**Who it is for**
A rental firm that lends machines to road-marking crews. Today two people set out guide lines with string and chalk before the paint truck comes. The firm wants a small battery robot that follows a drawing by satellite positioning and lays a thin paint line for the crew to paint over. Hirers will bounce it off kerbs, leave it in the rain and put it away dirty.

**Work**
- Mark at 0.5 to 1 m/s, travel at 2 m/s
- Line within 20 mm of the drawing
- 7.5 litres (9.4 kg) of thinned latex paint on board; refill without tools
- 10 hours on a charge; 24 V system, for our 29.4 V chargers
- Turn round within a 1.5 m wide path

**Ground and loads, full of paint**
- Climb a 20° van ramp; work and park on 20% grades
- Stop within 2 m from travel speed, also down 20%
- Three times the full weight on one wheel without lasting damage
- A 100 N push on the receiver's rim
- Nothing on the underside lower than 25 mm

**Size and mass**
- Van rack bay: 1,000 long, 600 wide, 700 mm high
- 20 kg without paint, for one person to lift

**Must fit**
- Our satellite receivers: 5/8-11 UNC thread, 0.9 kg, 164 mm across, 111 mm high, 12 V

**Safety and weather**
- Emergency stop to ISO 13850, not dependent on software
- Must notice people in its way
- IP23

**Upkeep**
- Whatever shields the wheels will get bent; the depot must replace it with hand tools, without opening the paint line

**Volume and cost**
- 200 a year
- Build cost up to €6,000 without the receiver
- At most €15,000 for all shape-giving tooling

---

**What the ramp and the brakes ask**

I expect about 22.8 kg empty, so 32.2 kg with paint, or 316 N. On a 20° ramp that pulls back with 316 × sin 20° = 108 N, and rolling adds about 6 N. On a 260 mm tyre, two driven wheels then need 114 × 0.13 / 2 = 7.4 N m each. Parked on 20% the pull is 62 N.

**Three wheels, and where the jet goes**

Four driven wheels would climb better, but they scrub sideways in every turn, which wears tyres and spoils the wheel counts. Car-type steering on a 400 mm wheelbase needs a circle of about 2 m even at 45° of lock. I take two driven wheels 465 mm apart and a swivel caster ahead, with a wheelbase of 400 mm. Turning about the middle of the axle, the farthest corner is the bumper's, at 613 forward and 138 aside: a radius of 628 mm and a circle of 1.26 m.

One receiver gives a position but no heading. A jet at the tail would turn each degree of heading error into millimetres of line, so the jet goes straight below the receiver, 48 mm behind the axle. Tilt remains: with the antenna about 560 mm up, one degree moves the line 10 mm. An inertial unit on the axle's cross member corrects for that.

This fixes the mast at the rear, so the paint has to stand ahead of it, with its middle 314 mm forward of the axle. That loads the caster. I estimate about 57% of the full weight on the drive wheels, against 72% empty. It is the main price of this layout.

**Drive**

A geared motor with a chain would be cheap, but the chain would run in grit and paint, and its slack would lie between encoder and road. I use direct-drive hub motors of 8 N m rated and 16 N m peak. 4,096 counts over a tyre's 817 mm give 0.2 mm each. The ramp takes 7.4 of the 8 N m, with perhaps 110 W of heat per motor, so it is a matter of minutes.

A direct drive rolls freely without current, so each hub holds a spring-applied brake of 8 N m. Two hold 2 × 8 / 0.13 = 123 N, twice the 62 N. A stop on the ramp must hold 108 N, which leaves too little in hand. Brakes of 10 N m hold 2 × 10 / 0.13 = 154 N, enough even with a quarter lost to damp or wear; whether they fit the hub's 70 x 22 mm must be checked.

The two bearings of each wheel are centred 15.5 mm outboard and 33.5 mm inboard of the tyre's middle, so the wheel's load falls between them. The fixed axle is hollow for the motor's leads and is gripped on two flats. Three times the full weight is 950 N, acting 55 mm outside the clamp: 52 N m. The stub, 19 mm with flats 17 apart and a 12 mm bore, has a section modulus of about 525 mm³, which gives 100 MPa. The clamp asks more. Four M5 screws at 4.5 N m press with 18 kN on walls 2.5 mm thick, which I estimate at up to 565 MPa. Hence quenched and tempered 42CrMo4, with a yield of 750 MPa.

**A body without moulds**

Moulded shells would spend the tooling budget on one part. A steel body would miss the mass by far. So the body is laser-cut and folded 5052 aluminium, 1.2 to 3 mm thick, welded under a ring of 20 mm square tube. Folding asks for straight bends, an inside radius of one thickness and relief at the corners. The tub's floor lies 85 mm above the road; the nose floor rises to 195 mm to let the caster swing. The caster's tyre reaches back to 312.5 mm and the tub ends at 281.5 mm.

Only two parts need shape-giving tooling worth the name: the sand-cast A356 wheel needs a pattern, and the HDPE jug a rotational mould. Clamps, motor housings and mast fittings are turned or milled from 6061 bar.

The wheel guards are bolt-on, with four M5 screws each. Both hose holes in a guard are slotted toward the body, so the guard comes off and the hose stays. There is only about 5 mm between tyre wall and skirt. A hard knee against the skirt's lower edge can make it rub, so the rail of the safety edge still to come there must stiffen it.

**Paint**

A pressurised tank needs a closed vessel, and its flow follows the pressure instead of the road speed. Two peristaltic pumps of 100 ml/min each touch paint only with their tubes, and a standing pump shuts its line. At 1 m/s one pump lays 1.7 ml per metre. A solenoid valve right above the 0.8 mm jet starts and ends each mark. Strainers with 0.25 mm slots keep lumps from the jet, and a switch stops the pumps at 0.8 bar if it still blocks.

The 4 x 6 mm silicone hoses run from the cap through the guards to the rear wall, then under the floor to the valve. None of them passes through the electronics bay. For a refill, two Luer locks and the cap's ring are undone by hand, and the insert lifts out with both pickups.

**Stopping for people**

Stop button, safety edge and the radar's field output act in one chain of hardware. When it opens, the drives lose power, the springs brake and the paint valve shuts. The tyres limit the stop. With weight moving onto the caster I estimate 99 N of grip, so 32 × 2² / (2 × 99) = 0.65 m on the level. Down 20% only 37 N are left to slow it, which makes 1.7 to 1.8 m. The radar's field of 1.5 s is 3 m at full speed. The rubber edge reaches 26 mm ahead of its rail and can protect only at a creep of 0.25 m/s, where stopping takes about 15 mm on the level but, down 20%, more than those 26 mm. Downhill the controller therefore creeps at 0.1 m/s. If the brakes bite after 0.02 s, the slope has added 0.04 m/s by then: 32 × 0.14² / (2 × 37) = 8.5 mm, after 2.4 mm of delay. That delay must be measured.

**Power and leads**

A 24 V, 20 Ah pack holds 480 Wh, or 48 W over ten hours. Electronics, lamp, held brakes, valve and one pump take about 38 W. Rolling on the level at 1 m/s takes 6 W at the road, so little is left for losses and hills. The pack slides in from the right onto a floating plug. Two thumb screws hold its door, as with socket screws the pack could not come out by hand for a lift; whether they stay tight on rough ground is to be tested. Motor leads run through the axles, and the cover's leads have enough slack to stand it beside the chassis.

**Building and opening it**

The chassis is welded first. The dowel holes of both axle clamps are then reamed in one jig, which puts the axles in line. Hub motors, caster, driver, pumps, nozzle and battery follow, then the electronics tray, tested and lowered in as a unit. Mast foot and bumper go on before the cover; guards, mast, jug and hoses come last. The fuses are badly placed for a depot: mast, jug and cover must all come off first. The fuses must move behind a hatch.

**Check against the brief**

- Speed: 2 m/s is 147 rpm at the wheel; to be tested under load.
- Line within 20 mm: to be tested, above all on cambered roads.
- Paint: met on the level, where 7.5 litres stand about 80 mm deep, below the jug's 119 mm rear deck. Nose up on the 20° ramp the paint rises into the neck, so the cap's vent needs a valve that shuts against paint; leaks are then to be tested. Refill without tools: met.
- 10 hours: to be tested. Brakes of 10 N m take about 1 W more to hold, and 38 + 1 + 6 = 45 W leaves only 3 W for losses and hills. Aged to 80%, the pack gives just 38 W, so a larger one must be chosen. 24 V and charger: met in voltage, with a 29.4 V socket; the chargers' plug and current (the fuse is 7.5 A) must be asked.
- Turning: met, 1.26 m.
- Ramp: torque is enough at 7.4 N m, with 8 rated and 16 at peak; heat and wet grip to be tested. At its foot the nozzle hose scrapes: 183 mm behind the axle and 71.5 mm below, it comes down 183 × sin 20° + 71.5 × cos 20° = 130 mm, to the road. It must run closer under the floor. A safe stop on it is missed, as the brakes' 123 N leave too little above the 108 N. Nose down on 20° with full paint the tyres would slide, so it must come down the ramp backwards and never park nose down there. The controller refuses all else by the inertial unit's tilt, just above the 11° of a 20% grade, while the drive wheels still stand on the van's floor. That is in time only at a creep, so when steered by radio, as in the van, it goes no faster; it travels at 2 m/s only by satellite.
- Work and parking on 20%: met uphill and parked, with 4.4 of 8 N m to climb and, against 62 N, the brakes' 123 N and 99 N of dry grip to hold; wet grip is to be tested. Marking downhill is missed once the jug is less than about half full, as the pickups stand at its rear. One must reach to the front and still come out through the jug's mouth, and on a grade only the pump with the lower pickup may run.
- Stop within 2 m: 1.8 m by estimate; to be tested. Down 20% it takes 32 + 62 = 94 of the 99 N of grip, and a wet road gives less: tyres with more grip, or a lower speed if the firm agrees, must be worked out.
- Triple weight on one wheel: to be tested. The axle holds on paper; the cast spokes and the bought caster are the doubt.
- 100 N on the receiver: missed; strength to be tested. The mast tube sees about 30 MPa, but its upper socket is only 15 mm deep. The full robot tips over the line from tyre to caster: 316 × 0.115 = 36 N m against 100 × 0.55 = 55 N m. Skids beside the caster and at the tail must catch it, and the tail's must still clear the ground at the ramp's foot; their reach is open.
- Underside: met, 30 mm at the jet on unworn tyres; the skids must stay above 25 mm too.
- Rack bay: met, 822 x 542 x 598 mm; edges on both flanks make it 592 wide, and the skids must stay within that.
- Mass: missed, about 23 kg. Taking out the 2.5 kg battery alone leaves a little over 20 kg. So for a lift the receiver, unscrewed from its stud, and the jug of about 1 kg come off too, all by hand. That leaves 22.8 - 2.5 - 0.9 - 1 = 18.4 kg, still to be weighed with skids and edges on. Whether a lift in parts will do is a question to the firm; if not, at least 3 kg must go.
- Receiver: met, by a 5/8-11 stud and a 12 V supply.
- Noticing people: to be tested ahead; missed beside and behind, where nothing senses them; in reverse the robot can only creep. Tail, flanks and the guards' fronts need safety edges too, as the bumper covers only 276 of the 542 mm. Those on the flanks may be at most 25 mm deep with their rails; whether they give way far enough is to be tested. In turns on the spot the controller holds the bumper's corner to the same creep. It swings 2.7 times as fast as the wheels, so on the level they roll at no more than 0.25 / 2.7 = 0.09 m/s.
- ISO 13850 and IP23: to be tested; the stop chain needs no software. Its performance level, at least c, must be worked out, and releasing the button must not restart the robot.
- Replacing what shields the wheels: met, with four screws a guard; the lead of a safety edge on it needs a plug.
- Volume and cost: not costed. Folded sheet, bar stock and only one pattern and one mould serve both limits, but quotes must show before release that both are kept.

**Open points**

- The model that follows doesn't yet have the skids, the 10 N m brakes, the further safety edges, the front pickup, the larger pack, the vent's valve, the higher nozzle hose and the fuses' hatch.
- These eight hold up its release.

design.py (build123d, millimetres) builds the pieces and their assembly, and ends with product, the parts list, where each made piece names the folder of its shop programs. Its other words: bodies: what moves as one, the first standing still; joins: how the copies of a body hold; joints: a tree, each at 0 in the pose drawn; rolls: how it runs on the floor; cables: drawn only; order: each copy with the way it comes from, and how far; show: about six seconds of the product at work; along: threaded on before the wire is fixed; in_place: wound, tied or threaded where it sits; carries: the load of its use; yearly: how many are made in a year; spec: the ratings, loads, sizes and flows of such a product; drives: what moves each axis; tools: tool points with their payload; tolerances: datums, sizes and fits that matter, by piece. Part 1 of 4:

FILE: design.py
"""Three-wheeled RTK road pre-marking robot. X points to the caster, Y to the left; the origin lies on the road under the drive axle."""

from math import atan2, cos, degrees, radians, sin, tan

from build123d import *


TRACK, WHEELBASE, WIDTH = 465, 400, 542
THIN, SHEET, THICK = 1.2, 1.5, 3  # 5052 sheet, bent with an inside radius of one thickness
CLEAR = {3: 3.4, 4: 4.5, 5: 5.5, 6: 6.6, 8: 9}  # clearance holes
PITCH = {3: 0.5, 4: 0.7, 5: 0.8, 6: 1, 8: 1.25, 10: 1.5}
CLINCH = {3: (4.2, 6.3, 1.5), 4: (5.4, 7.9, 2), 5: (6.4, 8.7, 2)}  # self-clinching nuts: shank, body, height

# Frame of square tube
REAR, CREASE, NOSE, HALF, TAPER = -186, 280, 577, 184, 9
NOSE_HALF = HALF - (NOSE - CREASE) * tan(radians(TAPER))
PLAN = [(REAR, -HALF), (CREASE, -HALF), (NOSE, -NOSE_HALF), (NOSE, NOSE_HALF), (CREASE, HALF), (REAR, HALF)]
DECK, TUBE, TUBE_WALL, VENT_D = 277, 20, 1.5, 4
RAIL_Z, RAIL_FOOT = DECK - TUBE / 2, DECK - TUBE

# Tub and nose, set in under the frame
FLOOR, NOSE_FLOOR, SET_IN = 85, 195, 2
TUB_REAR, TUB_FRONT, TUB_HALF, NOSE_FRONT = REAR + SET_IN, CREASE + SHEET, HALF - SET_IN, NOSE - SET_IN
TUB_FLOOR, TUB_INSIDE = FLOOR + SHEET, TUB_HALF - SHEET
DRAINS, DRAIN_D, AXLE_HOLE = [(-170, 0), (257, 0)], 6, 24
RADAR_WINDOW, RADAR_Z, RADAR_SCREWS, RADAR_THREAD = (138, 27), 226, [(-88, 218), (88, 218)], 12
SPEAKER_AT, SPEAKER_SCREWS = (100, 139), 42  # on the tub's front wall

# Wheel guards
GUARD_TOP, GUARD_FOOT, GUARD_REAR_FOOT, GUARD_FRONT = 276, 167, 209, 246
GUARD_PLAN = [(TUB_REAR - THIN, TUB_HALF + 2 * THIN), (GUARD_FRONT, TUB_HALF + 2 * THIN), (GUARD_FRONT, 220), (130, WIDTH / 2), (-143, WIDTH / 2), (TUB_REAR - THIN, 252)]
GUARD_FLANGE, GUARD_TAB, GUARD_CORNER = 30, 28, 36
GUARD_FRONT_SCREWS = [(267, 179), (267, 246)]
GUARD_REAR_SCREWS, GUARD_RIM = [(166, 220), (166, 244)], 18

# Cover
GASKET, GASKET_WIDTH, GASKET_SQUEEZE = 5, 14, 0.3
COVER_TOP, COVER_FOOT, COVER_CHAMFER, COVER_SLOPE = 355, DECK + GASKET * (1 - GASKET_SQUEEZE), 30, 60
COVER_SCREW_Y, COVER_SCREW_Z, LUG = 114, 288, (20, 19, 5)
LUG_BEVEL, LUG_PLAY, COVER_HOLE, COVER_SLEEVE, MAST_HOLE = (3, 1.5), 3.5, 6.5, (4.2, 6, 8), 45  # the cover is clamped at the front and floats at the rear
NOTCH_Y, NOTCH = 65, (28, 9)
RIB_X, RIB_FOOT, RIB_ARCH = (140, 490), (11.5, 10), 312  # a foot's distance from the frame's edge, and its width
WELL_X, WELL, WELL_R, WELL_FLOOR = 314, (404, 176), 24, 340
LAMP_AT, LAMP_PCD, LAMP_THREAD = (-110, -131), 54, 7
START_AT, START_D, PUCK_AT, PUCK_D = (-19, -130), 19, (-136, 0), 12
STOP_AT, STOP_D, SOCKET_AT, SOCKET_D, LAMP_HOLE = (-110, 125), 22, (-145, 302), 20, 16
STOP_DOUBLER = (64, 2)

# Hub motor, about its axle: z = 0 is the tyre's middle, +z is outboard
TYRE_D, TYRE_W = 260, 65
AXLE_Z = TYRE_D / 2
BEAD_R, RIM_R, RIM_WELL_R, BARREL_R = 82.5, 90, 75, 72  # 6.5 inch rim
BEAD_GRIP = 1  # the tyre's beads are moulded so much under their seats
BEAD_Z, RIM_Z, WEB_Z, PILOT_R, WHEEL_THREAD, WHEEL_DRILL = 22, 27, 21, 28, 7.2, 8.7
SPOKES, SPOKE_W, SPOKE_SLIT, HUB_R, WINDOW_R, WHEEL_PCD, WHEEL_TURN = 5, 21, 7, 43, 3.5, 71, 22
DISH_R, DISH_Z = 79, 15  # the windows reach out under the bead seat
VALVE_Z, VALVE_D, VALVE_KNEE, VALVE_LEAN = 3, 8.8, 14, 35  # ETRTO valve hole
SHELL_R, MAGNET_R, FLANGE_R, SHELL_END, SHELL_FLOOR, MAGNET_SEAT = 63, 60, 71, -34, 10, 5
MOTOR_PCD, MOTOR_SCREWS, SHELL_FLANGE, COVER_PLATE, COVER_WEB = 132, 6, 7, 4, 2.5
SHELL_POCKET, HUB_CAP = (26, 6), (26, 6.5)  # diameter and depth
OUTER_BEARING, OUTER_BEARING_Z = (15, 32, 9, 20.4), 11  # 6002: bore, outside, width, inner ring
INNER_BEARING, INNER_BEARING_Z = (20, 32, 7, 23.8), -37  # 6804
SEAL, SEAL_Z = (20, 28, 6), -44.5
O_RING, O_RING_Z, O_GROOVE = (117, 1.5), -31, (58.8, 2.2)
STATOR_R, STATOR_BORE_R, STACK, TEETH, POLES, AIR_GAP = 54.5, 38, (-22, 3), 24, 28, 0.5
MAGNET_T, MAGNET_GAP = 2, 2.5  # N35SH magnets, bonded into a steel yoke
CARRIER_HUB, CARRIER_HUB_R, CARRIER_D, CARRIER_RIM, BOSS_R = (-16, 2), 15.5, 20, 5, 22
SENSOR_Z, SENSOR_T, SENSOR_PCD, SENSOR_SOCKET = -28, 1.6, 70, (-14, -27)
HALL, HALL_SLOTS, HALL_DEPTH = (1.5, 4), (2, 6, 10), 4  # four slots apart: 120 electrical degrees
BRAKE_D, BRAKE_BORE, BRAKE_Z, BRAKE_END, BRAKE_PCD, BRAKE_THREAD, BRAKE_LEAD, BRAKE_LEAD_HOLE = 70, 36, -13, 9, 52, 6, (2, -29), 8
BRAKE_POSTS, BRAKE_POST_D, BRAKE_WELL, ARMATURE = 6, 4, 1.5, 3
DISC_D, DISC_T, DISC_Z, DISC_HEX, DISC_FLOAT, DISC_LIFT = 59, 2, (2, 5.5), 38, 0.5, 0.1
HEX_TIP = (17.5, -2.5)  # radius and z at which the hexagon's 45 degree lead-in starts
AXLE_END, AXLE_FLATS, FLATS_END, AXLE_BORE, AXLE_BORE_END, COLLAR_D = -102, 17, -55, 12, -17, 23
STUB_D, STUB_END = 19, -48.5  # bearing and seal pass freely over the clamped end
AXLE_POINT, GUIDE_THREAD = AXLE_BORE / 2 / tan(radians(70)), (8, 10)
KEY, KEY_Z, KEY_DEPTH, LEAD_SLOT, LEAD_SLOT_Z = (6, 14), -6, 3.5, (10, 12), -23  # DIN 6885 key
CIRCLIP_GROOVE, CIRCLIP_T = (19, 1.3), 1.2  # DIN 471 for a shaft of 20
PRESS, STATOR_PRESS, BEARING_PRESS, END_FLOAT = 0.03, 0.09, 0.029, 0.2
OUTER_JOURNAL, INNER_JOURNAL = (bearing[0] - 0.012 for bearing in (OUTER_BEARING, INNER_BEARING))  # g6: the inner rings stand still, and slide on
OUTER_SEAT_R, INNER_SEAT_R = ((bearing[1] - BEARING_PRESS) / 2 for bearing in (OUTER_BEARING, INNER_BEARING))  # P6: the outer rings turn, in aluminium that gets warm

WHEEL_OUTSIDE = [(RIM_R - 1, RIM_Z), (RIM_R, RIM_Z - 1), (RIM_R, BEAD_Z + 1), (RIM_R - 1, BEAD_Z), (BEAD_R, BEAD_Z), (BEAD_R, 12), (RIM_WELL_R, 9)]
WHEEL_INSIDE = [(BARREL_R + 7, -RIM_Z), (BARREL_R + 6, 1 - RIM_Z), (BARREL_R + 6, -15), (BARREL_R, -10), (BARREL_R, WEB_Z), (PILOT_R + 0.5, WEB_Z), (PILOT_R, WEB_Z + 0.5)]
SHELL_OUTSIDE = [(PILOT_R - 1, RIM_Z), (PILOT_R - 0.03, RIM_Z - 1), (PILOT_R - 0.03, WEB_Z), (HUB_R + 1, WEB_Z), (SHELL_R, 12), (SHELL_R, SHELL_END + SHELL_FLANGE),
                 (FLANGE_R - 0.5, SHELL_END + SHELL_FLANGE), (FLANGE_R, SHELL_END + SHELL_FLANGE - 0.5)]
MAGNET_BORE = [(MAGNET_R + 0.6, SHELL_END), (MAGNET_R, SHELL_END + 1), (MAGNET_R, MAGNET_SEAT)]
BEARING_BORE = [(OUTER_SEAT_R + 0.5, HEX_TIP[1]), (OUTER_SEAT_R + 0.5, SHELL_FLOOR), (OUTER_SEAT_R, OUTER_BEARING_Z), (OUTER_SEAT_R, OUTER_BEARING_Z + OUTER_BEARING[2]),
                (HUB_CAP[0] / 2, OUTER_BEARING_Z + OUTER_BEARING[2])]
SHELL_EYE = [(HUB_CAP[0] / 2 + 0.5, RIM_Z), (HUB_CAP[0] / 2, RIM_Z - 1)]
SPIGOT_END, BOSS_END, SEAL_END, COVER_FACE = -27.5, INNER_BEARING_Z + INNER_BEARING[2], -45, SHELL_END - COVER_PLATE
COVER_SPIGOT = [(MAGNET_R - 0.6, SPIGOT_END), (MAGNET_R - 0.04, SPIGOT_END - 1), (MAGNET_R - 0.04, SHELL_END)]
COVER_BACK = [(BOSS_R - 1, SEAL_END), (BOSS_R, SEAL_END + 1), (BOSS_R, COVER_FACE), (FLANGE_R - 0.5, COVER_FACE), (FLANGE_R, COVER_FACE + 0.5)]
COVER_BORE = [(INNER_SEAT_R + 0.5, BOSS_END), (INNER_SEAT_R, BOSS_END - 0.5), (INNER_SEAT_R, INNER_BEARING_Z), (13, INNER_BEARING_Z)]
COVER_SEAL_SEAT = [(SEAL[1] / 2 + 0.5, SEAL_END), (SEAL[1] / 2, SEAL_END + 0.5), (SEAL[1] / 2, SEAL_Z + SEAL[2]), (13, SEAL_Z + SEAL[2])]
SPIGOT_BORE_R, COVER_FLOOR = 56, COVER_FACE + COVER_WEB
CARRIER_OUTSIDE = [(STATOR_BORE_R - 0.5, CARRIER_HUB[0]), (STATOR_BORE_R + STATOR_PRESS / 2, CARRIER_HUB[0] + 1), (STATOR_BORE_R + STATOR_PRESS / 2, STACK[1]), (STATOR_BORE_R + 2, STACK[1])]
CARRIER_INSIDE, BRAKE_SEAT_R = [(CARRIER_D / 2 + 0.5, CARRIER_HUB[0]), (CARRIER_D / 2, CARRIER_HUB[0] + 0.5)], BRAKE_D / 2 + 0.1
CARRIER_MOUTH = [(BRAKE_SEAT_R + 0.5, CARRIER_RIM), (BRAKE_SEAT_R, CARRIER_RIM - 0.5)]
AXLE_INBOARD = [(STUB_D / 2 - 1.2, AXLE_END), (STUB_D / 2, AXLE_END + 2), (STUB_D / 2, STUB_END), (INNER_JOURNAL / 2, STUB_END + 2), (INNER_JOURNAL / 2, BOSS_END), (COLLAR_D / 2, BOSS_END)]
AXLE_TIP, AXLE_SHOULDER = OUTER_BEARING_Z + OUTER_BEARING[2], OUTER_BEARING_Z - END_FLOAT
AXLE_OUTBOARD = [(OUTER_BEARING[0] / 2 - 0.5, AXLE_TIP), (OUTER_JOURNAL / 2, AXLE_TIP - 1), (OUTER_JOURNAL / 2, AXLE_SHOULDER), (CARRIER_D / 2 - 0.5, AXLE_SHOULDER),
                 ((CARRIER_D + PRESS) / 2, AXLE_SHOULDER - 1), ((CARRIER_D + PRESS) / 2, CARRIER_HUB[0]), (COLLAR_D / 2, CARRIER_HUB[0])]

# Axle clamps on a channel across the floor
CLAMP, CLAMP_CORNER, CLAMP_SEAT, CLAMP_SCREWS, CLAMP_ACCESS = (44, 42), 4, STUB_D + 0.04, (30, 24), 12
CLAMP_SCREW = 5
CLAMP_LOWER, CLAMP_UPPER = (9, 10), (12, 3)  # the floor under the seat, and the seat's depth
DOWEL, DOWEL_SPREAD = (4, 10), CLAMP_SCREWS[0]
STUB_GROOVE_D, STUB_GROOVE_Z = 18, FLATS_END - CLAMP[1] - END_FLOAT - CIRCLIP_GROOVE[1]  # DIN 471 for a shaft of 19
CLAMP_Y = TRACK / 2 + FLATS_END - CLAMP[1] / 2
CHANNEL_W, CHANNEL_TOP, CHANNEL_WINDOW, CHANNEL_WINDOW_Y = 70, AXLE_Z - AXLE_FLATS / 2 - CLAMP_LOWER[0], (42, 84), 80

# Caster
CASTER_D, CASTER_W, CASTER_RIM_R, TRAIL, FORK_INSIDE, FORK_T, CROWN = 175, 50, 50, 40, 60, 3, -13
CASTER_X, CASTER_PLATE, CASTER_HOLES = WHEELBASE + TRAIL, (100, 80, 3), (80, 60)
DOUBLER_W, DOUBLER_RIB = 112, 20

# Battery, its tunnel and its door
BATTERY, BATTERY_X, BATTERY_END, PAD = (70, 310, 62), 187, 153, 8
BATTERY_Z = TUB_FLOOR + PAD + BATTERY[2] / 2
BATTERY_HANDLE, SOCKET_OFFSET = (12, 56, 5), 8  # the socket stands above the middle, so the pack mates one way up only
PLUG_Z = BATTERY_Z + SOCKET_OFFSET
HATCH, HATCH_Z, DOOR, DOOR_X, DOOR_SCREWS = (74, 65), 126, (100, 75), 192, [(233, 108), (233, 144)]
DOOR_T, DOOR_VENTS, DOOR_VENT_PITCH, TONGUE, JOGGLE = 2, (7, 7), 7, 24, 18
END_PAD, END_PLATE, TUNNEL_FOOT, TUNNEL_VENT, TUNNEL_VENTS = 5, 2, 16, (84, 42), (-110, -8, 94)
BATTERY_SOCKET, BATTERY_PLUG, PLUG_SCREWS, POLE_D, POLE_PITCH = (24, 14, 17), (52, 31, 16), 44, 4, 12
PLUG_INSERT, PLUG_COLLAR, PLUG_BACK = (31, 21), (35, 25), 2

# Electronics
TRAY, TRAY_X, LEDGE, LEDGE_TOP, MOUNT_H, MOUNTS = (230, 316), 127, (196, 42, 20), 186, 15, (170, 294)
TRAY_Z, TRAY_WINDOW = LEDGE_TOP + MOUNT_H, (64, 84)
TRAY_TOP = TRAY_Z + THIN
# cased units: middle, size, screws (thread, spread along x, along y), sockets on top
UNITS = {
    "Computer": ((74, -78), (96, 110, 32), (3, 80, 94), {"power": (32, 40), "modem": (32, -30), "board": (0, 40), "receiver": (-32, 10), "speaker": (32, 10)}),
    "Modem": ((184, -105), (70, 55, 22), (3, 56, 0), {"computer": (-15, 0), "antenna": (18, 0)}),
    "Radio": ((184, -48), (55, 35, 16), (3, 42, 0), {"board": (-12, 0), "antenna": (12, 0)}),
    "Converter": ((184, 0), (64, 44, 22), (3, 50, 0), {"in": (15, 0), "out": (-15, 0)}),
    "Relay": ((184, 48), (56, 30, 32), (3, 44, 0), {"in": (18, 0), "coil": (0, 0), "out": (-18, -7), "twin out": (-18, 7)}),
    "Fuse block": ((178, 104), (76, 64, 28), (3, 62, 0), {"battery plus": (24, 18), "battery minus": (24, 0), "relay": (24, -18), "converter": (8, -18), "minus": (-8, -18), "board": (-24, -18),
                                                          "start": (-24, 18), "charge": (0, 18), "drive": (8, 0), "precharge": (-24, 0)}),
    "Charge diode": ((96, 142), (50, 22, 14), (3, 38, 0), {"in": (-14, 0), "out": (14, 0)}),
    "Driver": ((-108, 0), (97, 150, 31), (4, 80, 134), {"plus": (-20, 20), "minus": (-20, 0), "can": (-20, -20), "right phases": (30, -55), "left phases": (30, 55), "right encoder": (8, -55), "left encoder": (8, 55)}),
    "Inertial unit": ((0, 0), (40, 56, 20), (3, 0, 44), {"board": (0, 0)}),
}
ON_TRAY = ["Computer", "Modem", "Radio", "Converter", "Relay", "Fuse block", "Charge diode"]
UNIT_BASE = {**dict.fromkeys(ON_TRAY, TRAY_TOP), "Driver": TUB_FLOOR, "Inertial unit": CHANNEL_TOP}
SOCKET, UNIT_THREAD = (10, 12, 6), 8
BIGHT = (-95, -135, 180)  # where the slack of the cover's leads hangs: from x to x, down to z
BOARD_AT, BOARD, BOARD_CORNER, BOARD_SCREWS, STANDOFF = (74, 66), (90, 120, 1.6), 3, (80, 110), 8
BOARD_Z = TRAY_Z + STANDOFF
PLUGS = {"power": (37, 40), "relay": (37, 24), "edge": (37, 9), "radar": (37, -9), "radio": (37, -26), "computer": (37, -41),
         "left pump": (-37, 42), "right pump": (-37, 27), "stop": (-37, 12), "lamp": (-37, -5), "driver": (-37, -23), "inertial": (-37, -41),
         "left brake": (-22, -53), "right brake": (-10, -53), "valve": (12, -53), "precharge": (27, -53), "pressure": (-18, 53)}

# Mast and receiver
MAST_X, MAST_D, MAST_WALL, MAST_TOP = -48, 25, 2, 472
LEAD_X, LEAD_PLUG, LEAD_NOSE, DECK_SOCKET = MAST_X + 41, (10, 22), (7, 6), (12, 8, 14)  # the receiver's lead runs outside, ahead of the mast
BRIDGE_W, FOOT_D, FOOT_FLANGE, FOOT_BOSS, FOOT_H, FOOT_SCREWS, FOOT_SET_Z = 70, 64, 5, 35, 108, 36, (87, 100)
FOOT_SEAT, FOOT_HOLLOW = 66, (30, 62)
MAST_FOOT, MAST_SEAT_R, MAST_PLAY = DECK + FOOT_SEAT, 12, 0.06
MAST_L, MAST_END_R = MAST_TOP - MAST_FOOT, MAST_SEAT_R - MAST_PLAY / 2
FOOT_OUTSIDE = [(FOOT_BOSS / 2 - 1, FOOT_H), (FOOT_BOSS / 2, FOOT_H - 1), (FOOT_BOSS / 2, FOOT_FLANGE), (FOOT_D / 2, FOOT_FLANGE)]
FOOT_INSIDE = [(MAST_SEAT_R + 0.5, FOOT_H), (MAST_SEAT_R, FOOT_H - 0.5), (MAST_SEAT_R, FOOT_SEAT)]
CRADLE_Z, CRADLE_R, PRONGS, PRONG, PRONG_ANGLE = 454, 34, 4, 52, 45
CRADLE_SCREWS, CRADLE_SCREW_TURN = 3, 15
HEAD_Z, HEAD_D, HEAD_PCD, HEAD_SET_Z = CRADLE_Z + THICK, 56, 42, 8
RECEIVER_Z, STUD_D, STUD_PITCH, STUD_L, STUD_RELIEF = 478, 15.875, 2.309, 14, (12.6, 4)  # 5/8-11 UNC
HEAD_H, HEAD_THREAD = RECEIVER_Z - HEAD_Z, 9
HEAD_INSIDE = [(MAST_SEAT_R + 0.5, 0), (MAST_SEAT_R, 0.5), (MAST_SEAT_R, MAST_TOP - HEAD_Z)]
STUD_TIP = [(STUD_D / 2 - 1.6, HEAD_H + STUD_L), (STUD_D / 2, HEAD_H + STUD_L - 1.6)]
MAST_ENDS = [[(MAST_END_R - 0.5, end), (MAST_END_R, end + way), (MAST_END_R, end + way * (seat + 0.5)), (MAST_D / 2, end + way * (seat + 1.5))]
             for end, way, seat in ((0, 1, FOOT_H - FOOT_SEAT), (MAST_L, -1, MAST_TOP - HEAD_Z))]

# Jug: x from its middle, z from the floor of the well
JUG_REAR, JUG_FRONT, JUG_REAR_HALF, JUG_FRONT_HALF = -238, 243, 127, 110
JUG_WALL, JUG_EDGE, JUG_CORNER = 3, 13, 36
JUG_BEAD, JUG_WAIST, JUG_SHOULDER, JUG_DECK, JUG_TOP, JUG_RECESS = 16, 35, 106, 119, 157, 76
JUG_RIDGE, HUMP, RECESS = 44, -80, (0, 134)
BEAD_NOTCHES, JUG_SEAM = (-85, 45), (1.2, 0.4)
HANDLE_Z, HANDLE_D, GRIPS = 141, 30, 5
NECK_X, NECK_D, NECK_ROOT, NECK_TOP, NECK_PITCH, NECK_TURNS, MOUTH_D = -150, 112, 107, 153, 4, 3, 98  # under the cap
NECK_CREST, NECK_FLANK, NECK_PLAY = 1.2, 15, 0.4  # the neck's trapezoidal thread
NECK_START = NECK_TOP - (NECK_TURNS + 1) * NECK_PITCH
CAP_D, CAP_H, CAP_TOP, CAP_FLUTES, FLUTE_D, CAP_VENT, CAP_VENT_D = 126, 28, 4, 24, 8, (-20, 20), 1.5
FITTINGS, FITTING_HOLE = [(8, -40), (30, -28)], 8.2
CAP_GASKET, CAP_SQUEEZE, FITTING_THREAD = 2, 0.2, 11
CAP_EYE, INSERT_FLANGE, INSERT_H = 99, 3, 6
CAP_X, INSERT_Z = WELL_X + NECK_X, WELL_FLOOR + NECK_TOP + CAP_GASKET * (1 - CAP_SQUEEZE) + INSERT_FLANGE
CAP_Z = INSERT_Z + CAP_TOP

# Paint line: 4 x 6 hose on barbs
HOSE_D, HOSE_BORE, HOSE_BEND, BARB_D, BARB_RIDGE, BARB_L, PASSAGE = 6, 4, 15, 4.4, 4.9, 8, 2.8
BARB = [(HOSE_BORE / 2, BARB_L), (BARB_RIDGE / 2, BARB_L / 2), (BARB_D / 2, BARB_L / 2), (BARB_D / 2, 0)]
HOSE_DROP, HOSE_Y, HOSE_Z, GROMMET_HOLE = (204, 199), 191, 232, 10
CONDUIT, CONDUIT_Z = (10, 1, 200), 248  # diameter, wall and length
CONDUIT_Y = TUB_HALF + CONDUIT[0] / 2
PUMP_Y, PUMP_Z, PUMP_SCREWS, PUMP_MOTOR_D, PORT, PORT_GAP = 125, 189, 48, 28, 24, 22  # on the rear wall
HOSE_OUT = 14
HOSE_X = TUB_REAR - HOSE_OUT
DAMPER_Y, DAMPER_D, Y_PIECE_Z, Y_ARM = -52, 34, 134, 7
OUTLET_Z = PUMP_Z - PORT_GAP / 2
NOZZLE_Z, BRACKET_W, BRACKET_WEB, BRACKET_SCREW_X, BRACKET_SCREWS = 47, 44, MAST_X + 18, MAST_X + 34, 24  # under the receiver
HOLDER_AF, HOLDER_H, HOLDER_THREAD, HOLDER_RELIEF, JET_THREAD, JET_L = 17, 11, (10, 1, 14), (8.4, 2), (9.728, 0.907), 5  # jet port G1/8
BRACKET_T, JET_D, JET_TIP = 2.5, 0.8, 6
VALVE_BODY, VALVE_FOOT, VALVE_PORT, VALVE_WAY, VALVE_COIL, SWITCH_L, FLOOR_LEAD_Y = (20, 24, 29), NOZZLE_Z + BRACKET_T, 12, 20, (17, 28), 24, 56
VALVE_SEAL, SEAL_SQUEEZE = (4, 2), 0.22
STEM_TIP, VALVE_SEAL_H = HOLDER_THREAD[2] - BRACKET_T, VALVE_SEAL[1] * (1 - SEAL_SQUEEZE)
HOLDER_STEM = [(HOLDER_THREAD[0] / 2 - 0.7, HOLDER_THREAD[2]), (HOLDER_THREAD[0] / 2, HOLDER_THREAD[2] - 0.7)]

# Bumper
BUMPER_L, BUMPER_H, BUMPER_RAIL, BUMPER_REACH, BUMPER_SCREWS = 276, 22, 10, 36, (-100, 0, 100)
SPACER, SPACER_HOLE = (5.3, 8, 20), 8.5  # keeps the bumper's screws from crushing the tube
BUMPER_SECTION = [(0, -11), (10, -11), (10, -5), (8, -5), (8, -9), (2.5, -9), (2.5, 9), (8, 9), (8, 5), (10, 5), (10, 11), (0, 11)]

DOWN = Plane((0, 0, 0), x_dir=(1, 0, 0), z_dir=(0, 0, -1))


# ---------------------------------------------------------------- features


def grid(dx, dy, at=(0, 0)):
    """The corners of a rectangle, anticlockwise; two points if one spread is 0."""
    return list(dict.fromkeys((at[0] + i * dx / 2, at[1] + j * dy / 2) for i, j in ((-1, -1), (1, -1), (1, 1), (-1, 1))))


def panel(x0, x1, y0, y1):
    return [(x0, y0), (x1, y0), (x1, y1), (x0, y1)]


def ring(pcd, count, start=0, at=(0, 0)):
    return [(at[0] + pcd / 2 * cos(radians(start + 360 * k / count)), at[1] + pcd / 2 * sin(radians(start + 360 * k / count))) for k in range(count)]


def edges_of(outline):
    return list(zip(outline, outline[1:] + outline[:1]))


def heading(a, b):
    return degrees(atan2(b[1] - a[1], b[0] - a[0]))


def turns(outline):
    """The angle by which an anticlockwise outline turns at each corner."""
    ways = [heading(a, b) for a, b in edges_of(outline)]
    return [(way - ways[k - 1]) % 360 for k, way in enumerate(ways)]


def inset(outline, by):
    """An anticlockwise outline with its edges moved in, by one distance or by one for each edge."""
    by = by if isinstance(by, list) else [by] * len(outline)
    ways = [(Vector(b) - Vector(a)).normalized() for a, b in edges_of(outline)]
    moved = [Vector(p) + (ways[k] * by[k - 1] - ways[k - 1] * by[k]) / sin(radians(turn)) for k, (p, turn) in enumerate(zip(outline, turns(outline)))]
    return [(p.X, p.Y) for p in moved]


def shape(plane, outline, radius=0):
    with BuildSketch(plane) as sketch:
        Polygon(*outline, align=None)
        if radius:
            fillet(sketch.vertices(), radius)
    return sketch.sketch


def discs(plane, spots, d):
    with BuildSketch(plane) as sketch:
        with Locations(*spots):
            Circle(d / 2)
    return sketch.sketch


def stadium(plane, width, length, *spots):
    """Slots that run along the plane's y."""
    with BuildSketch(plane) as sketch:
        with Locations(*spots):
            SlotOverall(length, width, rotation=90)
    return sketch.sketch


def turn(*profile, mode=Mode.ADD):
    """Revolves a half section of (radius, z) about Z."""
    revolve(shape(Plane.XZ, profile), Axis.Z, mode=mode)


def boss(plane, d, length, spots=((0, 0),), mode=Mode.ADD):
    extrude(discs(plane, spots, d), amount=length, dir=plane.z_dir, mode=mode)


def pad(plane, outline, length, radius=0, mode=Mode.ADD):
    extrude(shape(plane, outline, radius), amount=length, dir=plane.z_dir, mode=mode)


def pierce(plane, spots, d, reach=4):
    """Round holes through a wall that lies within reach of the plane."""
    extrude(discs(plane, spots, d), amount=reach, both=True, mode=Mode.SUBTRACT)


def window(plane, outline, radius=0, reach=4):
    extrude(shape(plane, outline, radius), amount=reach, both=True, mode=Mode.SUBTRACT)


def side(y, z0=0):
    """The upright plane at y, with coordinates (x, height above the road), for a piece whose origin is z0 high."""
    return Plane((0, y, -z0), x_dir=(1, 0, 0), z_dir=(0, -1, 0))


def across(x, z0=0):
    """The upright plane at x, with coordinates (y, height above the road)."""
    return Plane((x, 0, -z0), x_dir=(0, 1, 0), z_dir=(1, 0, 0))


def level(z):
    return Plane.XY.offset(z)


def setback(angle, t):
    return (2 * t if angle > 0 else t) * tan(radians(abs(angle) / 2))


def fold(plane, a, b, angle, t, short=(0, 0)):
    """A bend round the corner line a-b of a sheet that lies on the plane. Gives the flange's plane: origin at b, x toward a, y away from the bend."""
    a, b = plane.from_local_coords(a), plane.from_local_coords(b)
    along = (a - b).normalized()
    out = plane.z_dir.cross(along)
    root = Plane(b + along * short[1] - out * setback(angle, t), x_dir=along, z_dir=along.cross(plane.z_dir))
    length = (a - b).length - sum(short)
    centre = root.origin + plane.z_dir * (2 * t if angle > 0 else -t)
    revolve(shape(root, grid(length, t, (length / 2, t / 2))), Axis(centre, along * (1 if angle > 0 else -1)), abs(angle))
    return Plane(b, x_dir=along, z_dir=plane.z_dir.rotate(Axis((0, 0, 0), along), angle))


def tray(plane, outline, legs, t):
    """A sheet with flanges, mitred where they meet. legs: for each edge its (angle, length) from corner line to corner line. Gives each edge's last flange plane."""
    pad(plane, inset(outline, [setback(leg[0][0], t) if leg else 0 for leg in legs]), t)
    corner, planes = turns(outline), []
    for k, (a, b) in enumerate(edges_of(outline)):
        ends = [(corner[k], legs[k - 1]), (corner[(k + 1) % len(legs)], legs[(k + 1) % len(legs)])]
        length, face, slope, reach = (Vector(b) - Vector(a)).length, plane, 0, 0
        for j, (angle, leg) in enumerate(legs[k]):
            mitre = lambda out: [(0.25 if turned > 45 else t / 2) - (out if j < len(met) else -t) * tan(radians(turned / 2)) if met else 0 for turned, met in ends]
            back = setback(angle, t)
            root = mitre(reach - back * cos(radians(slope)) - t * sin(radians(slope)))
            slope += angle
            far = leg - (setback(legs[k][j + 1][0], t) if j + 1 < len(legs[k]) else 0)
            low, high = (mitre(reach + v * cos(radians(slope)) - t * sin(radians(slope))) for v in (back, far))
            relief = [t / 2 if met and turned > 45 and not j else 0 for turned, met in ends]
            square = [-leg if met else 0 if j else max(back / tan(radians(180 - turned)), 0) for turned, met in ends]
            short = [max(u, v, w) + r for u, v, w, r in zip(root, low, square, relief)]
            face = fold(face, a, b, angle, t, short)
            low = [end if met and abs(angle) < 90 else at for end, at, (_, met) in zip(short, low, ends)]
            pad(face, [(low[1], back), (length - low[0], back), (length - high[0], far), (high[1], far)], t)
            a, b, reach = (length, leg), (0, leg), reach + leg * cos(radians(slope))
        planes.append(face)
    return planes


def tapped(plane, spots, d, depth, drilled=None):
    """Blind tapped holes along the plane's normal, with the drill's run-on."""
    boss(plane, d, depth, spots, Mode.SUBTRACT)
    boss(plane, d - PITCH[d], drilled or depth + 3 * PITCH[d], spots, Mode.SUBTRACT)


def hexagon(plane, flats, length, mode=Mode.ADD):
    pad(plane, ring(flats / cos(radians(30)), 6), length, mode=mode)


def barb(plane):
    """A hose barb that stands on the plane, with its passage."""
    section = Plane(plane.origin, x_dir=plane.x_dir, z_dir=-plane.y_dir)
    revolve(shape(section, [(PASSAGE / 2, 0), (PASSAGE / 2, BARB_L), *BARB]), Axis(plane.origin, plane.z_dir))


def unit_screws(name):
    at, _, (_, dx, dy), _ = UNITS[name]
    return grid(dx, dy, at)


# ---------------------------------------------------------------- welded chassis

RAIL_LINE = inset(PLAN, TUBE / 2)


def rail_sizes(edge):
    """Length on the centre line, and the mitre at each end."""
    a, b = edges_of(RAIL_LINE)[edge]
    return (Vector(b) - Vector(a)).length, turns(PLAN)[edge] / 2, turns(PLAN)[(edge + 1) % len(PLAN)] / 2


def rail(edge, bolts=()):
    length, start, end = rail_sizes(edge)
    a, b = TUBE * tan(radians(start)), TUBE * tan(radians(end))
    with BuildPart() as tube:
        with BuildSketch(Plane.YZ.offset(-TUBE)):
            RectangleRounded(TUBE, TUBE, SET_IN)
            Rectangle(TUBE - 2 * TUBE_WALL, TUBE - 2 * TUBE_WALL, mode=Mode.SUBTRACT)
        extrude(amount=length + 2 * TUBE)
        pad(level(-TUBE), [(-a, -TUBE), (length + b, -TUBE), (length - b, TUBE), (a, TUBE)], 2 * TUBE, mode=Mode.INTERSECT)
        if bolts:
            pierce(side(0), [(length / 2 + y, 0) for y in bolts], CLEAR[5], TUBE)
            pierce(side(TUBE / 2), [(length / 2 + y, 0) for y in bolts], SPACER_HOLE)
        else:
            pierce(side(TUBE / 2), [(length / 2, 0)], VENT_D)  # vents the weld
    return tube.part


def make_side_rail():
    return rail(0)


def make_nose_rail():
    return rail(1)


def make_front_rail():
    return rail(2, BUMPER_SCREWS)


def make_rear_rail():
    return rail(5)


PUMP_NUTS = [(y, z) for s in (-1, 1) for y, z in grid(0, PUMP_SCREWS, (s * PUMP_Y, PUMP_Z))]
FITTING_NUTS = [*grid(0, DAMPER_D + 10, (DAMPER_Y, OUTLET_Z)), *grid(32, 0, (0, Y_PIECE_Z))]
BRACKET_NUTS = grid(0, BRACKET_SCREWS, (BRACKET_SCREW_X, 0))
CLAMP_BOLTS = [p for s in (-1, 1) for p in grid(*CLAMP_SCREWS, (0, s * CLAMP_Y))]
CLAMP_DOWELS = [p for s in (-1, 1) for p in grid(DOWEL_SPREAD, 0, (0, s * CLAMP_Y))]
FLOOR_LEADS = grid(0, 2 * FLOOR_LEAD_Y, (MAST_X, 0))


def make_tub():  # the corner seams are welded shut, and drawn as folded
    wall, front = [(90, RAIL_FOOT - FLOOR)], [(90, NOSE_FLOOR - FLOOR)]
    with BuildPart() as tub:
        tray(Plane.XY, [(TUB_REAR, -TUB_HALF), (TUB_FRONT, -TUB_HALF), (TUB_FRONT, TUB_HALF), (TUB_REAR, TUB_HALF)], [wall, front, wall, wall], SHEET)
        for s in (-1, 1):
            pierce(side(s * TUB_HALF, FLOOR), [(0, AXLE_Z)], AXLE_HOLE)
            pierce(side(s * TUB_HALF, FLOOR), GUARD_FRONT_SCREWS, CLINCH[5][0])
            pierce(across(TUB_REAR, FLOOR), [(s * y, z) for y, z in GUARD_REAR_SCREWS], CLINCH[5][0])
            pierce(across(TUB_REAR, FLOOR), [(s * PUMP_Y, PUMP_Z)], PUMP_MOTOR_D + 1)
        pierce(across(TUB_REAR, FLOOR), PUMP_NUTS + FITTING_NUTS, CLINCH[3][0])
        window(side(-TUB_HALF, FLOOR), grid(*HATCH, (BATTERY_X, HATCH_Z)), 2)
        pierce(side(-TUB_HALF, FLOOR), DOOR_SCREWS, CLINCH[4][0])
        pierce(across(TUB_FRONT, FLOOR), grid(SPEAKER_SCREWS, SPEAKER_SCREWS, SPEAKER_AT), CLEAR[3])
        pierce(across(TUB_FRONT, FLOOR), [SPEAKER_AT, *ring(16, 6, at=SPEAKER_AT), *ring(32, 12, at=SPEAKER_AT)], 4)
        pierce(Plane.XY, unit_screws("Driver"), CLEAR[4])
        pierce(Plane.XY, BRACKET_NUTS, CLINCH[5][0])
        extrude(stadium(Plane.XY, CLAMP_ACCESS, CLAMP_ACCESS + CLAMP_SCREWS[1], *CLAMP_DOWELS), amount=SHEET, mode=Mode.SUBTRACT)  # each opens two screws and a dowel hole
        pierce(Plane.XY, DRAINS, DRAIN_D)
        pierce(Plane.XY, FLOOR_LEADS, GROMMET_HOLE)
    return tub.part


CASTER_BOLTS = grid(*CASTER_HOLES, (CASTER_X, 0))


def make_nose():  # the corner seams are welded shut, and drawn as folded
    wall = [(90, RAIL_FOOT - NOSE_FLOOR)]
    start = CREASE + 0.2
    half = TUB_HALF - (NOSE_FRONT - start) * tan(radians(TAPER))
    with BuildPart() as nose:
        tray(Plane.XY, [(start, -TUB_HALF), (NOSE_FRONT, -half), (NOSE_FRONT, half), (start, TUB_HALF)], [wall, wall, wall, []], SHEET)
        window(across(NOSE_FRONT, NOSE_FLOOR), grid(*RADAR_WINDOW, (0, RADAR_Z)), 2)
        pierce(across(NOSE_FRONT, NOSE_FLOOR), RADAR_SCREWS, CLEAR[5])
        pierce(Plane.XY, CASTER_BOLTS, CLEAR[8])
    return nose.part


def make_caster_doubler():
    rib, x = [(90, DOUBLER_RIB)], DOUBLER_W / 2
    rear, front = (TUB_HALF - 2 * SHEET - 0.5 - (CASTER_X + s * x - CREASE) * tan(radians(TAPER)) for s in (-1, 1))
    with BuildPart() as doubler:
        tray(Plane.XY, [(-x, -rear), (x, -front), (x, front), (-x, rear)], [[], rib, [], rib], THICK)
        pierce(Plane.XY, grid(*CASTER_HOLES), CLEAR[8])
    return doubler.part


def make_axle_channel():
    """The dowel holes of both clamps are reamed in one jig after welding, from below through the floor's slots, which puts the axles in line."""
    leg = [(90, CHANNEL_TOP - TUB_FLOOR)]
    with BuildPart() as channel:
        tray(DOWN, grid(CHANNEL_W, 2 * (TUB_INSIDE - SHEET)), [[], leg, [], leg], THICK)
        pierce(Plane.XY, CLAMP_BOLTS, CLEAR[CLAMP_SCREW])
        pierce(Plane.XY, CLAMP_DOWELS, DOWEL[0])
        for s in (-1, 1):
            window(Plane.XY, grid(*CHANNEL_WINDOW, (0, s * CHANNEL_WINDOW_Y)), 12)
        pierce(Plane.XY, unit_screws("Inertial unit"), CLINCH[3][0])
    return channel.part


def make_mast_bridge():
    leg = [(90, TUBE)]
    with BuildPart() as bridge:
        tray(DOWN, grid(BRIDGE_W, 2 * (HALF - TUBE)), [[], leg, [], leg], THICK)
        pierce(Plane.XY, grid(FOOT_SCREWS, FOOT_SCREWS), CLINCH[5][0])
        for s in (-1, 1):
            window(Plane.XY, grid(BRIDGE_W - 34, 90, (0, s * 100)), 12)
    return bridge.part


def make_tray_ledge():
    length, reach, leg = LEDGE
    with BuildPart() as ledge:
        tray(DOWN, grid(length, reach, (0, -reach / 2)), [[], [], [(90, leg)], []], SHEET)
        pierce(Plane.XY, grid(MOUNTS[0], 0, (0, TUB_INSIDE - MOUNTS[1] / 2)), CLINCH[4][0])
    return ledge.part


TUNNEL_END = BATTERY_END + END_PAD * (1 - GASKET_SQUEEZE)
TUNNEL_W, TUNNEL_H = BATTERY[0] + 1 + 2 * THIN, PAD + BATTERY[2] + 0.5 + THIN


def make_battery_tunnel():
    hat = [(90, TUNNEL_H - THIN), (-90, TUNNEL_FOOT)]
    with BuildPart() as tunnel:
        tray(DOWN, panel(-TUNNEL_W / 2, TUNNEL_W / 2, -TUNNEL_END, TUB_INSIDE - 6), [[], hat, [], hat], THIN)
        for y in TUNNEL_VENTS:
            window(Plane.XY, grid(*reversed(TUNNEL_VENT), (0, y)), 8)
            window(across(0, TUB_FLOOR + TUNNEL_H), grid(*TUNNEL_VENT, (y, BATTERY_Z)), 8, TUNNEL_W)
    return tunnel.part


def make_tunnel_end():
    """Welded to the tunnel's roof and both its walls; it carries the plug and stops the pack."""
    land, middle = 3, (0, PLUG_Z - TUB_FLOOR)
    with BuildPart() as plate:
        pad(Plane.XY, panel(-TUNNEL_W / 2 - land, TUNNEL_W / 2 + land, 0, TUNNEL_H + land), END_PLATE, 2)
        window(Plane.XY, grid(BATTERY_SOCKET[0] + 4, BATTERY_SOCKET[1] + 4, middle), 3)
        pierce(Plane.XY, grid(PLUG_SCREWS, 0, middle), CLEAR[3])
    return plate.part


LUG_SECTION = [(0, 0), (LUG[1] - LUG_BEVEL[0], 0), (LUG[1], LUG_BEVEL[1]), (LUG[1], LUG[2] - LUG_BEVEL[1]), (LUG[1] - LUG_BEVEL[0], LUG[2]), (0, LUG[2])]


def make_cover_lug():
    with BuildPart() as lug:
        pad(across(-LUG[0] / 2), LUG_SECTION, LUG[0])
        pierce(Plane.XY, [(0, COVER_SCREW_Z - DECK)], 4, LUG[2])
    return lug.part


# ---------------------------------------------------------------- guards, door, cover, bumper


def make_right_guard():
    """The skirt: one strip with upright bends. z = 0 is the upper face of the top that is welded on it."""
    deep, shallow, by_frame = (GUARD_TOP - THIN - z for z in (GUARD_FOOT, GUARD_REAR_FOOT, RAIL_FOOT - 1))
    bend, length = turns(GUARD_PLAN), [(Vector(b) - Vector(a)).length for a, b in edges_of(GUARD_PLAN)]
    back, (ahead, _), (behind, _) = [setback(angle, THIN) for angle in bend], *GUARD_PLAN[3:5]
    outer = Plane((0, -WIDTH / 2, -THIN), x_dir=(0, 0, 1), z_dir=(0, 1, 0))
    with BuildPart() as guard:
        pad(outer, [(0, behind + back[4]), (0, ahead - back[3]), (-deep, ahead - back[3]), (-deep, behind + GUARD_CORNER), (-shallow, behind + back[4])], THIN)
        slant = fold(outer, (0, ahead), (-deep, ahead), bend[3], THIN)
        pad(slant, panel(0, deep, back[3], length[2] - back[2]), THIN)
        front = fold(slant, (deep, length[2]), (0, length[2]), bend[2], THIN)
        pad(front, panel(0, deep, back[2], length[1]), THIN)
        flange = fold(front, (deep - by_frame, length[1] + THIN), (0, length[1] + THIN), -90, THIN)
        pad(flange, panel(0, deep - by_frame, THIN, GUARD_FLANGE), THIN)
        slant = fold(outer, (-shallow, behind), (0, behind), bend[4], THIN)
        pad(slant, panel(0, shallow, back[4], length[4] - back[5]), THIN)
        rear = fold(slant, (shallow, length[4]), (0, length[4]), bend[5], THIN)
        pad(rear, panel(0, shallow, back[5], length[5]), THIN)
        pad(rear, panel(by_frame, shallow, length[5], length[5] + GUARD_TAB), THIN)
        pierce(side(-TUB_HALF, GUARD_TOP), GUARD_FRONT_SCREWS, CLEAR[5])
        pierce(across(TUB_REAR, GUARD_TOP), [(-y, z) for y, z in GUARD_REAR_SCREWS], CLEAR[5])
        pierce(across(TUB_REAR, GUARD_TOP), [(-HOSE_Y, HOSE_Z)], GROMMET_HOLE)
        window(across(TUB_REAR, GUARD_TOP), grid(HOSE_Y, HOSE_D, (-HOSE_Y / 2, HOSE_Z)))  # the guard comes off and leaves the hose in place
    return guard.part


def make_right_guard_top():
    """A rim along the frame stiffens its free edge; the hose's hole is slotted toward the frame."""
    short = GUARD_FRONT - HOSE_DROP[0] + GROMMET_HOLE
    with BuildPart() as top:
        pad(DOWN, inset(GUARD_PLAN, [setback(90, THIN), 0, 0, 0, 0, 0]), THIN, 2 * THIN)
        rim = fold(DOWN, *GUARD_PLAN[:2], 90, THIN, (3 * THIN, short))
        pad(rim, panel(short, GUARD_FRONT - GUARD_PLAN[0][0] - 3 * THIN, setback(90, THIN), GUARD_RIM), THIN)
        pierce(DOWN, [HOSE_DROP], GROMMET_HOLE)
        window(DOWN, grid(HOSE_D, HOSE_DROP[1], (HOSE_DROP[0], HOSE_DROP[1] / 2)))
    return top.part


def make_left_guard():
    with BuildPart() as guard:
        add(mirror(make_right_guard(), Plane.XZ, mode=Mode.PRIVATE))
    return guard.part


def make_left_guard_top():
    with BuildPart() as top:
        add(mirror(make_right_guard_top(), Plane.XZ, mode=Mode.PRIVATE))
    return top.part


def make_battery_door():
    """Lies on z = 0 with its inner face; a joggled tongue hooks behind the rear edge of the hatch."""
    root = BATTERY_X - HATCH[0] / 2 - DOOR_X + 16
    line, ramp = root - 3, (SHEET + 0.3 + DOOR_T) / sin(radians(JOGGLE))
    down, up = setback(-JOGGLE, DOOR_T), setback(JOGGLE, DOOR_T)
    with BuildPart() as door:
        pad(Plane.XY, grid(*DOOR), DOOR_T, 4)
        window(Plane.XY, panel(-DOOR[0], root, -TONGUE / 2 - 2, TONGUE / 2 + 2))
        pad(Plane.XY, panel(line + down, root, -TONGUE / 2, TONGUE / 2), DOOR_T)
        slope = fold(Plane.XY, (line, TONGUE / 2), (line, -TONGUE / 2), -JOGGLE, DOOR_T)
        pad(slope, panel(0, TONGUE, down, ramp - up), DOOR_T)
        tip = fold(slope, (TONGUE, ramp), (0, ramp), JOGGLE, DOOR_T)
        pad(tip, panel(0, TONGUE, up, 10), DOOR_T)
        with BuildSketch():
            with Locations((4, 0)):
                with GridLocations(DOOR_VENT_PITCH, DOOR_VENT_PITCH, *DOOR_VENTS):
                    Circle(2)
        extrude(amount=DOOR_T, mode=Mode.SUBTRACT)
        pierce(Plane.XY, [(x - DOOR_X, z - HATCH_Z) for x, z in DOOR_SCREWS], CLEAR[4])
    return door.part


LAMP_SCREWS = ring(LAMP_PCD, 4, 45, LAMP_AT)


def cover_blanks():
    """The rear and the front part."""
    # the corner seams are welded and ground flush, and drawn as folded
    deck = inset(PLAN, SET_IN + COVER_CHAMFER / tan(radians(COVER_SLOPE)))
    legs = [(COVER_SLOPE, COVER_CHAMFER / sin(radians(COVER_SLOPE))), (90 - COVER_SLOPE, COVER_TOP - COVER_CHAMFER - COVER_FOOT)]
    with BuildPart() as cover:
        tray(DOWN, deck, [legs] * len(PLAN), THIN)
        window(Plane.XY, grid(0.02, -2 * deck[1][1], (deck[1][0], 0)))  # butt seam
        window(Plane.XY, grid(*WELL, (WELL_X, 0)), WELL_R)
        for at, d in ((START_AT, START_D), (STOP_AT, STOP_D), (PUCK_AT, PUCK_D), (LAMP_AT, LAMP_HOLE), ((LEAD_X, 0), DECK_SOCKET[0])):
            pierce(Plane.XY, [at], d + 0.3)
        pierce(Plane.XY, LAMP_SCREWS, CLEAR[4])
        pierce(Plane.XY, [(MAST_X, 0)], MAST_HOLE)
        for x, d in ((TUB_REAR, GROMMET_HOLE), (NOSE_FRONT, COVER_HOLE)):
            pierce(across(x, COVER_TOP), grid(2 * COVER_SCREW_Y, 0, (0, COVER_SCREW_Z)), d)
        pierce(across(TUB_REAR, COVER_TOP), [SOCKET_AT], SOCKET_D + 0.3)
        for y in (-NOTCH_Y, NOTCH_Y):
            window(across(NOSE_FRONT, COVER_TOP), grid(NOTCH[0], 2 * NOTCH[1], (y, COVER_FOOT)), 4)
    return cover.solids().sort_by(Axis.X)


def make_cover():
    with BuildPart() as cover:
        add(cover_blanks()[0])
    return cover.part


def make_nose_cover():
    with BuildPart() as cover:
        add(cover_blanks()[1])
    return cover.part


def make_jug_tray():
    # the corner seams are welded paint-tight, and drawn as folded
    wall = [(90, COVER_TOP - WELL_FLOOR)]
    with BuildPart() as well:
        tray(Plane.XY, grid(WELL[0] + 4 * THIN, WELL[1] + 4 * THIN), [wall] * 4, THIN)
    return well.part


def frame_half(x):
    return HALF - max(x - CREASE, 0) * tan(radians(TAPER))


def cover_rib(x):
    """An arch under jug tray and deck. Its feet stand on the rails: they carry the jug, and stop the gasket's squeeze."""
    foot, well, deck = frame_half(x) - RIB_FOOT[0], WELL[1] / 2 + 3, COVER_TOP - THIN
    half = [(foot - 30, RIB_ARCH), (foot - RIB_FOOT[1], DECK), (foot, DECK), (foot, deck - 22), (foot - 12, deck), (well, deck), (well, WELL_FLOOR - THIN)]
    with BuildPart() as rib:
        pad(Plane.XY, [(s * y, z - DECK) for s in (1, -1) for y, z in half[::s]], SHEET)
    return rib.part


def make_rear_rib():
    return cover_rib(RIB_X[0])


def make_front_rib():
    return cover_rib(RIB_X[1])


def make_stop_doubler():
    """Spreads a blow on the stop button over the deck."""
    with BuildPart() as doubler:
        pad(Plane.XY, grid(STOP_DOUBLER[0], STOP_DOUBLER[0]), STOP_DOUBLER[1], 14)
        pierce(Plane.XY, [(0, 0)], STOP_D + 0.3)
    return doubler.part


LUG_X = (TUB_REAR + THIN + LUG_PLAY + LUG[2] / 2, NOSE_FRONT - THIN - LUG[2] / 2)


def make_cover_gasket():
    with BuildPart() as gasket:
        pad(Plane.XY, inset(PLAN, 0.5), GASKET, 2)
        window(Plane.XY, inset(PLAN, 0.5 + GASKET_WIDTH), 4, GASKET)
        for x, inward in zip(LUG_X, (6, -3)):
            for y in (-COVER_SCREW_Y, COVER_SCREW_Y):
                window(Plane.XY, grid(LUG[2] + abs(inward), LUG[0] + 7, (x + inward / 2, y)), 1, GASKET)
        for x in RIB_X:
            window(Plane.XY, grid(8, 2 * (frame_half(x) - RIB_FOOT[0] + 1.5), (x, 0)), 1, GASKET)
    return gasket.part

def make_bumper_rail():
    with BuildPart() as carrier:
        pad(Plane.XZ.offset(-BUMPER_L / 2), BUMPER_SECTION, BUMPER_L)
        pierce(across(0), [(y, 0) for y in BUMPER_SCREWS], CLEAR[5])
    return carrier.part


def make_safety_edge():
    with BuildPart() as edge:
        with BuildSketch(Plane.XZ):
            with Locations((BUMPER_REACH - BUMPER_H / 2, 0)):
                Circle(BUMPER_H / 2)
            Polygon(*grid(BUMPER_REACH - BUMPER_H / 2 - BUMPER_RAIL, BUMPER_H, ((BUMPER_REACH - BUMPER_H / 2 + BUMPER_RAIL) / 2, 0)), align=None)
            with Locations((9, 0)):
                Rectangle(2, 9.6)
            with Locations((7, 0)):
                Rectangle(2, 17)
            with Locations(*grid(6, BUMPER_H, (BUMPER_RAIL + 7, 0))):
                Circle(1.5, mode=Mode.SUBTRACT)
        extrude(amount=BUMPER_L / 2, both=True)
        for y in (-BUMPER_L / 2, BUMPER_L / 2):
            pierce(side(y), [(BUMPER_REACH - BUMPER_H / 2, 0)], BUMPER_H - 7, 3)  # the sunk plug of the contact chamber
    return edge.part


def make_edge_grommet():
    """Stands on the gasket and passes a lead of the safety edge; a notch of the cover's front skirt comes down over it."""
    with BuildPart() as grommet:
        pad(across(-3), grid(NOTCH[0], 2 * NOTCH[1]), 3 + 2, 4)
        split(bisect_by=level(DECK + GASKET - COVER_FOOT))
        pierce(across(0), [(0, NOTCH[1] / 2 + 0.5)], 3.4)
    return grommet.part


# ---------------------------------------------------------------- wheel and hub motor


def wheel_windows():
    """The openings between the five forked spokes, and the slit in each."""
    with BuildSketch() as openings:
        Circle(DISH_R)
        Circle(HUB_R, mode=Mode.SUBTRACT)
        with PolarLocations(BARREL_R / 2 + 10, SPOKES):
            Rectangle(BARREL_R, SPOKE_W, mode=Mode.SUBTRACT)
        fillet(openings.vertices(), WINDOW_R)
        with PolarLocations((HUB_R + DISH_R) / 2, SPOKES):
            SlotOverall(DISH_R - HUB_R - 2, SPOKE_SLIT)
    return openings.sketch


VALVE_TURN = 180 / SPOKES


def make_wheel():
    with BuildPart() as wheel:
        turn((PILOT_R, RIM_Z), *WHEEL_OUTSIDE, *[(r, -z) for r, z in reversed(WHEEL_OUTSIDE)], *WHEEL_INSIDE)
        extrude(level(DISH_Z) * wheel_windows(), amount=RIM_Z - DISH_Z, mode=Mode.SUBTRACT)
        pierce(level(RIM_Z), ring(WHEEL_PCD, SPOKES), CLEAR[5], RIM_Z - WEB_Z)
        pierce(Plane.YZ.rotated((0, 0, VALVE_TURN)).offset(RIM_WELL_R), [(0, VALVE_Z)], VALVE_D, 8)
    return wheel.part


def tyre_section(outer_r, width, bead_r, bead_z, rim_r):
    """The outline of an air tyre between its beads."""
    crown, belly = outer_r, (outer_r + rim_r) / 2 - 2
    with BuildSketch(Plane.XZ) as section:
        with BuildLine():
            Polyline((rim_r + 0.5, bead_z), (bead_r, bead_z), (bead_r, -bead_z), (rim_r + 0.5, -bead_z))
            for s in (-1, 1):
                Spline((rim_r + 0.5, s * bead_z), (belly, s * width / 2), (crown - 0.12 * width, s * 0.34 * width), (crown, 0), tangents=[(0.4, s), (0, -s)])
        make_face()
    return section.sketch


def make_tyre():
    with BuildPart() as tyre:
        revolve(tyre_section(TYRE_D / 2, TYRE_W, BEAD_R - BEAD_GRIP, BEAD_Z, RIM_R), Axis.Z)
        revolve(tyre_section(TYRE_D / 2 - 8, TYRE_W - 10, BEAD_R - BEAD_GRIP - 1, BEAD_Z - 8, RIM_R + 1), Axis.Z, mode=Mode.SUBTRACT)
        for z, depth in ((-19, 8), (-7, 3), (7, 3), (19, 8)):
            turn(*grid(10, 2.5, (TYRE_D / 2 - depth + 5, z)), mode=Mode.SUBTRACT)
        for s, plane in ((1, level(10)), (-1, DOWN.offset(10))):  # a ring on each sidewall, and notches in each shoulder
            turn(*grid(1.5, 1.6, ((TYRE_D / 2 + RIM_R) / 2 - 2, s * TYRE_W / 2)), mode=Mode.SUBTRACT)
            with BuildSketch(plane):
                with PolarLocations(TYRE_D / 2, 36):
                    Rectangle(13, 2.5)
            extrude(amount=TYRE_W / 2, mode=Mode.SUBTRACT)
    return tyre.part


def make_tyre_valve():
    r = (SHELL_R + BARREL_R) / 2
    with BuildPart() as valve:
        boss(across(r), VALVE_D, RIM_WELL_R - r + 2, [(0, VALVE_Z)])
        boss(level(VALVE_Z - 3), 5.5, VALVE_KNEE - VALVE_Z + 4, [(r, 0)])
        stem = Plane((r, 0, VALVE_KNEE), z_dir=(-sin(radians(VALVE_LEAN)), 0, cos(radians(VALVE_LEAN))))
        boss(stem, 5, 10)
        boss(stem.offset(10), 7.7, 8)  # Schrader thread, leaning clear of the rim for the pump's chuck
    return valve.part


# ---------------------------------------------------------------- caster


def make_caster_plate():
    """Hangs from z = 0; the swivel's double ball race is inside."""
    with BuildPart() as plate:
        pad(DOWN, grid(*CASTER_PLATE[:2]), CASTER_PLATE[2], 8)
        turn((0, -3), (33, -3), (33, -7), (30, -10), (0, -10))
        turn((0, -10), (8, -10), (8, CROWN - FORK_T - 0.1), (16, CROWN - FORK_T - 0.1), (16, CROWN - FORK_T - 2), (0, CROWN - FORK_T - 2))
        pierce(Plane.XY, grid(*CASTER_HOLES), CLEAR[8])
    return plate.part


def make_caster_fork():
    axle, half = (-TRAIL, CASTER_D / 2 - NOSE_FLOOR), FORK_INSIDE / 2
    with BuildPart() as fork:
        with BuildSketch(Plane.XZ):
            Polygon((-46, CROWN), (36, CROWN), (36, -28), (axle[0] + 18, axle[1] - 8), axle, (axle[0] - 19.5, axle[1] + 3), align=None)
            with Locations(axle):
                Circle(20)
        extrude(amount=half + FORK_T, both=True)
        pad(across(-80), grid(FORK_INSIDE, 200, (0, CROWN - FORK_T - 100)), 160, 3, Mode.SUBTRACT)
        boss(level(CROWN), 62, 2.9)
        pierce(level(CROWN), [(0, 0)], 16.2, 5)
        for s in (-1, 1):  # a pressed bead round each eye
            with Locations(side(s * (half + FORK_T - 1)).location * Pos(*axle)):
                Torus(15, 1.9)
        pierce(side(0), [axle], 10.5, 40)
    return fork.part


def make_caster_sleeve():
    """The inner rings of the wheel's two sealed bearings, with their spacers."""
    with BuildPart() as sleeve:
        half = FORK_INSIDE / 2
        turn((5.1, -half), (11, -half), (11, 4 - half), (8, 4 - half), (8, half - 4), (11, half - 4), (11, half), (5.1, half))
    return sleeve.part


def make_caster_hub():
    with BuildPart() as hub:
        half = [(8.05, 25.9), (17, 25.9), (19, 12), (24, 5), (36, 5), (41, 18), (CASTER_RIM_R - 2, 21), (CASTER_RIM_R, 20), (CASTER_RIM_R, 18), (43, 18)]
        turn(*half, *[(r, -z) for r, z in reversed(half)])
        for z in (-9, 5):
            with BuildSketch(level(z)):
                with PolarLocations(30, 4, 20):
                    RegularPolygon(5, 6)
            extrude(amount=4)
        pierce(Plane.XY, ring(60, 1, -20), 11, CASTER_W)  # the valve's opening
    return hub.part
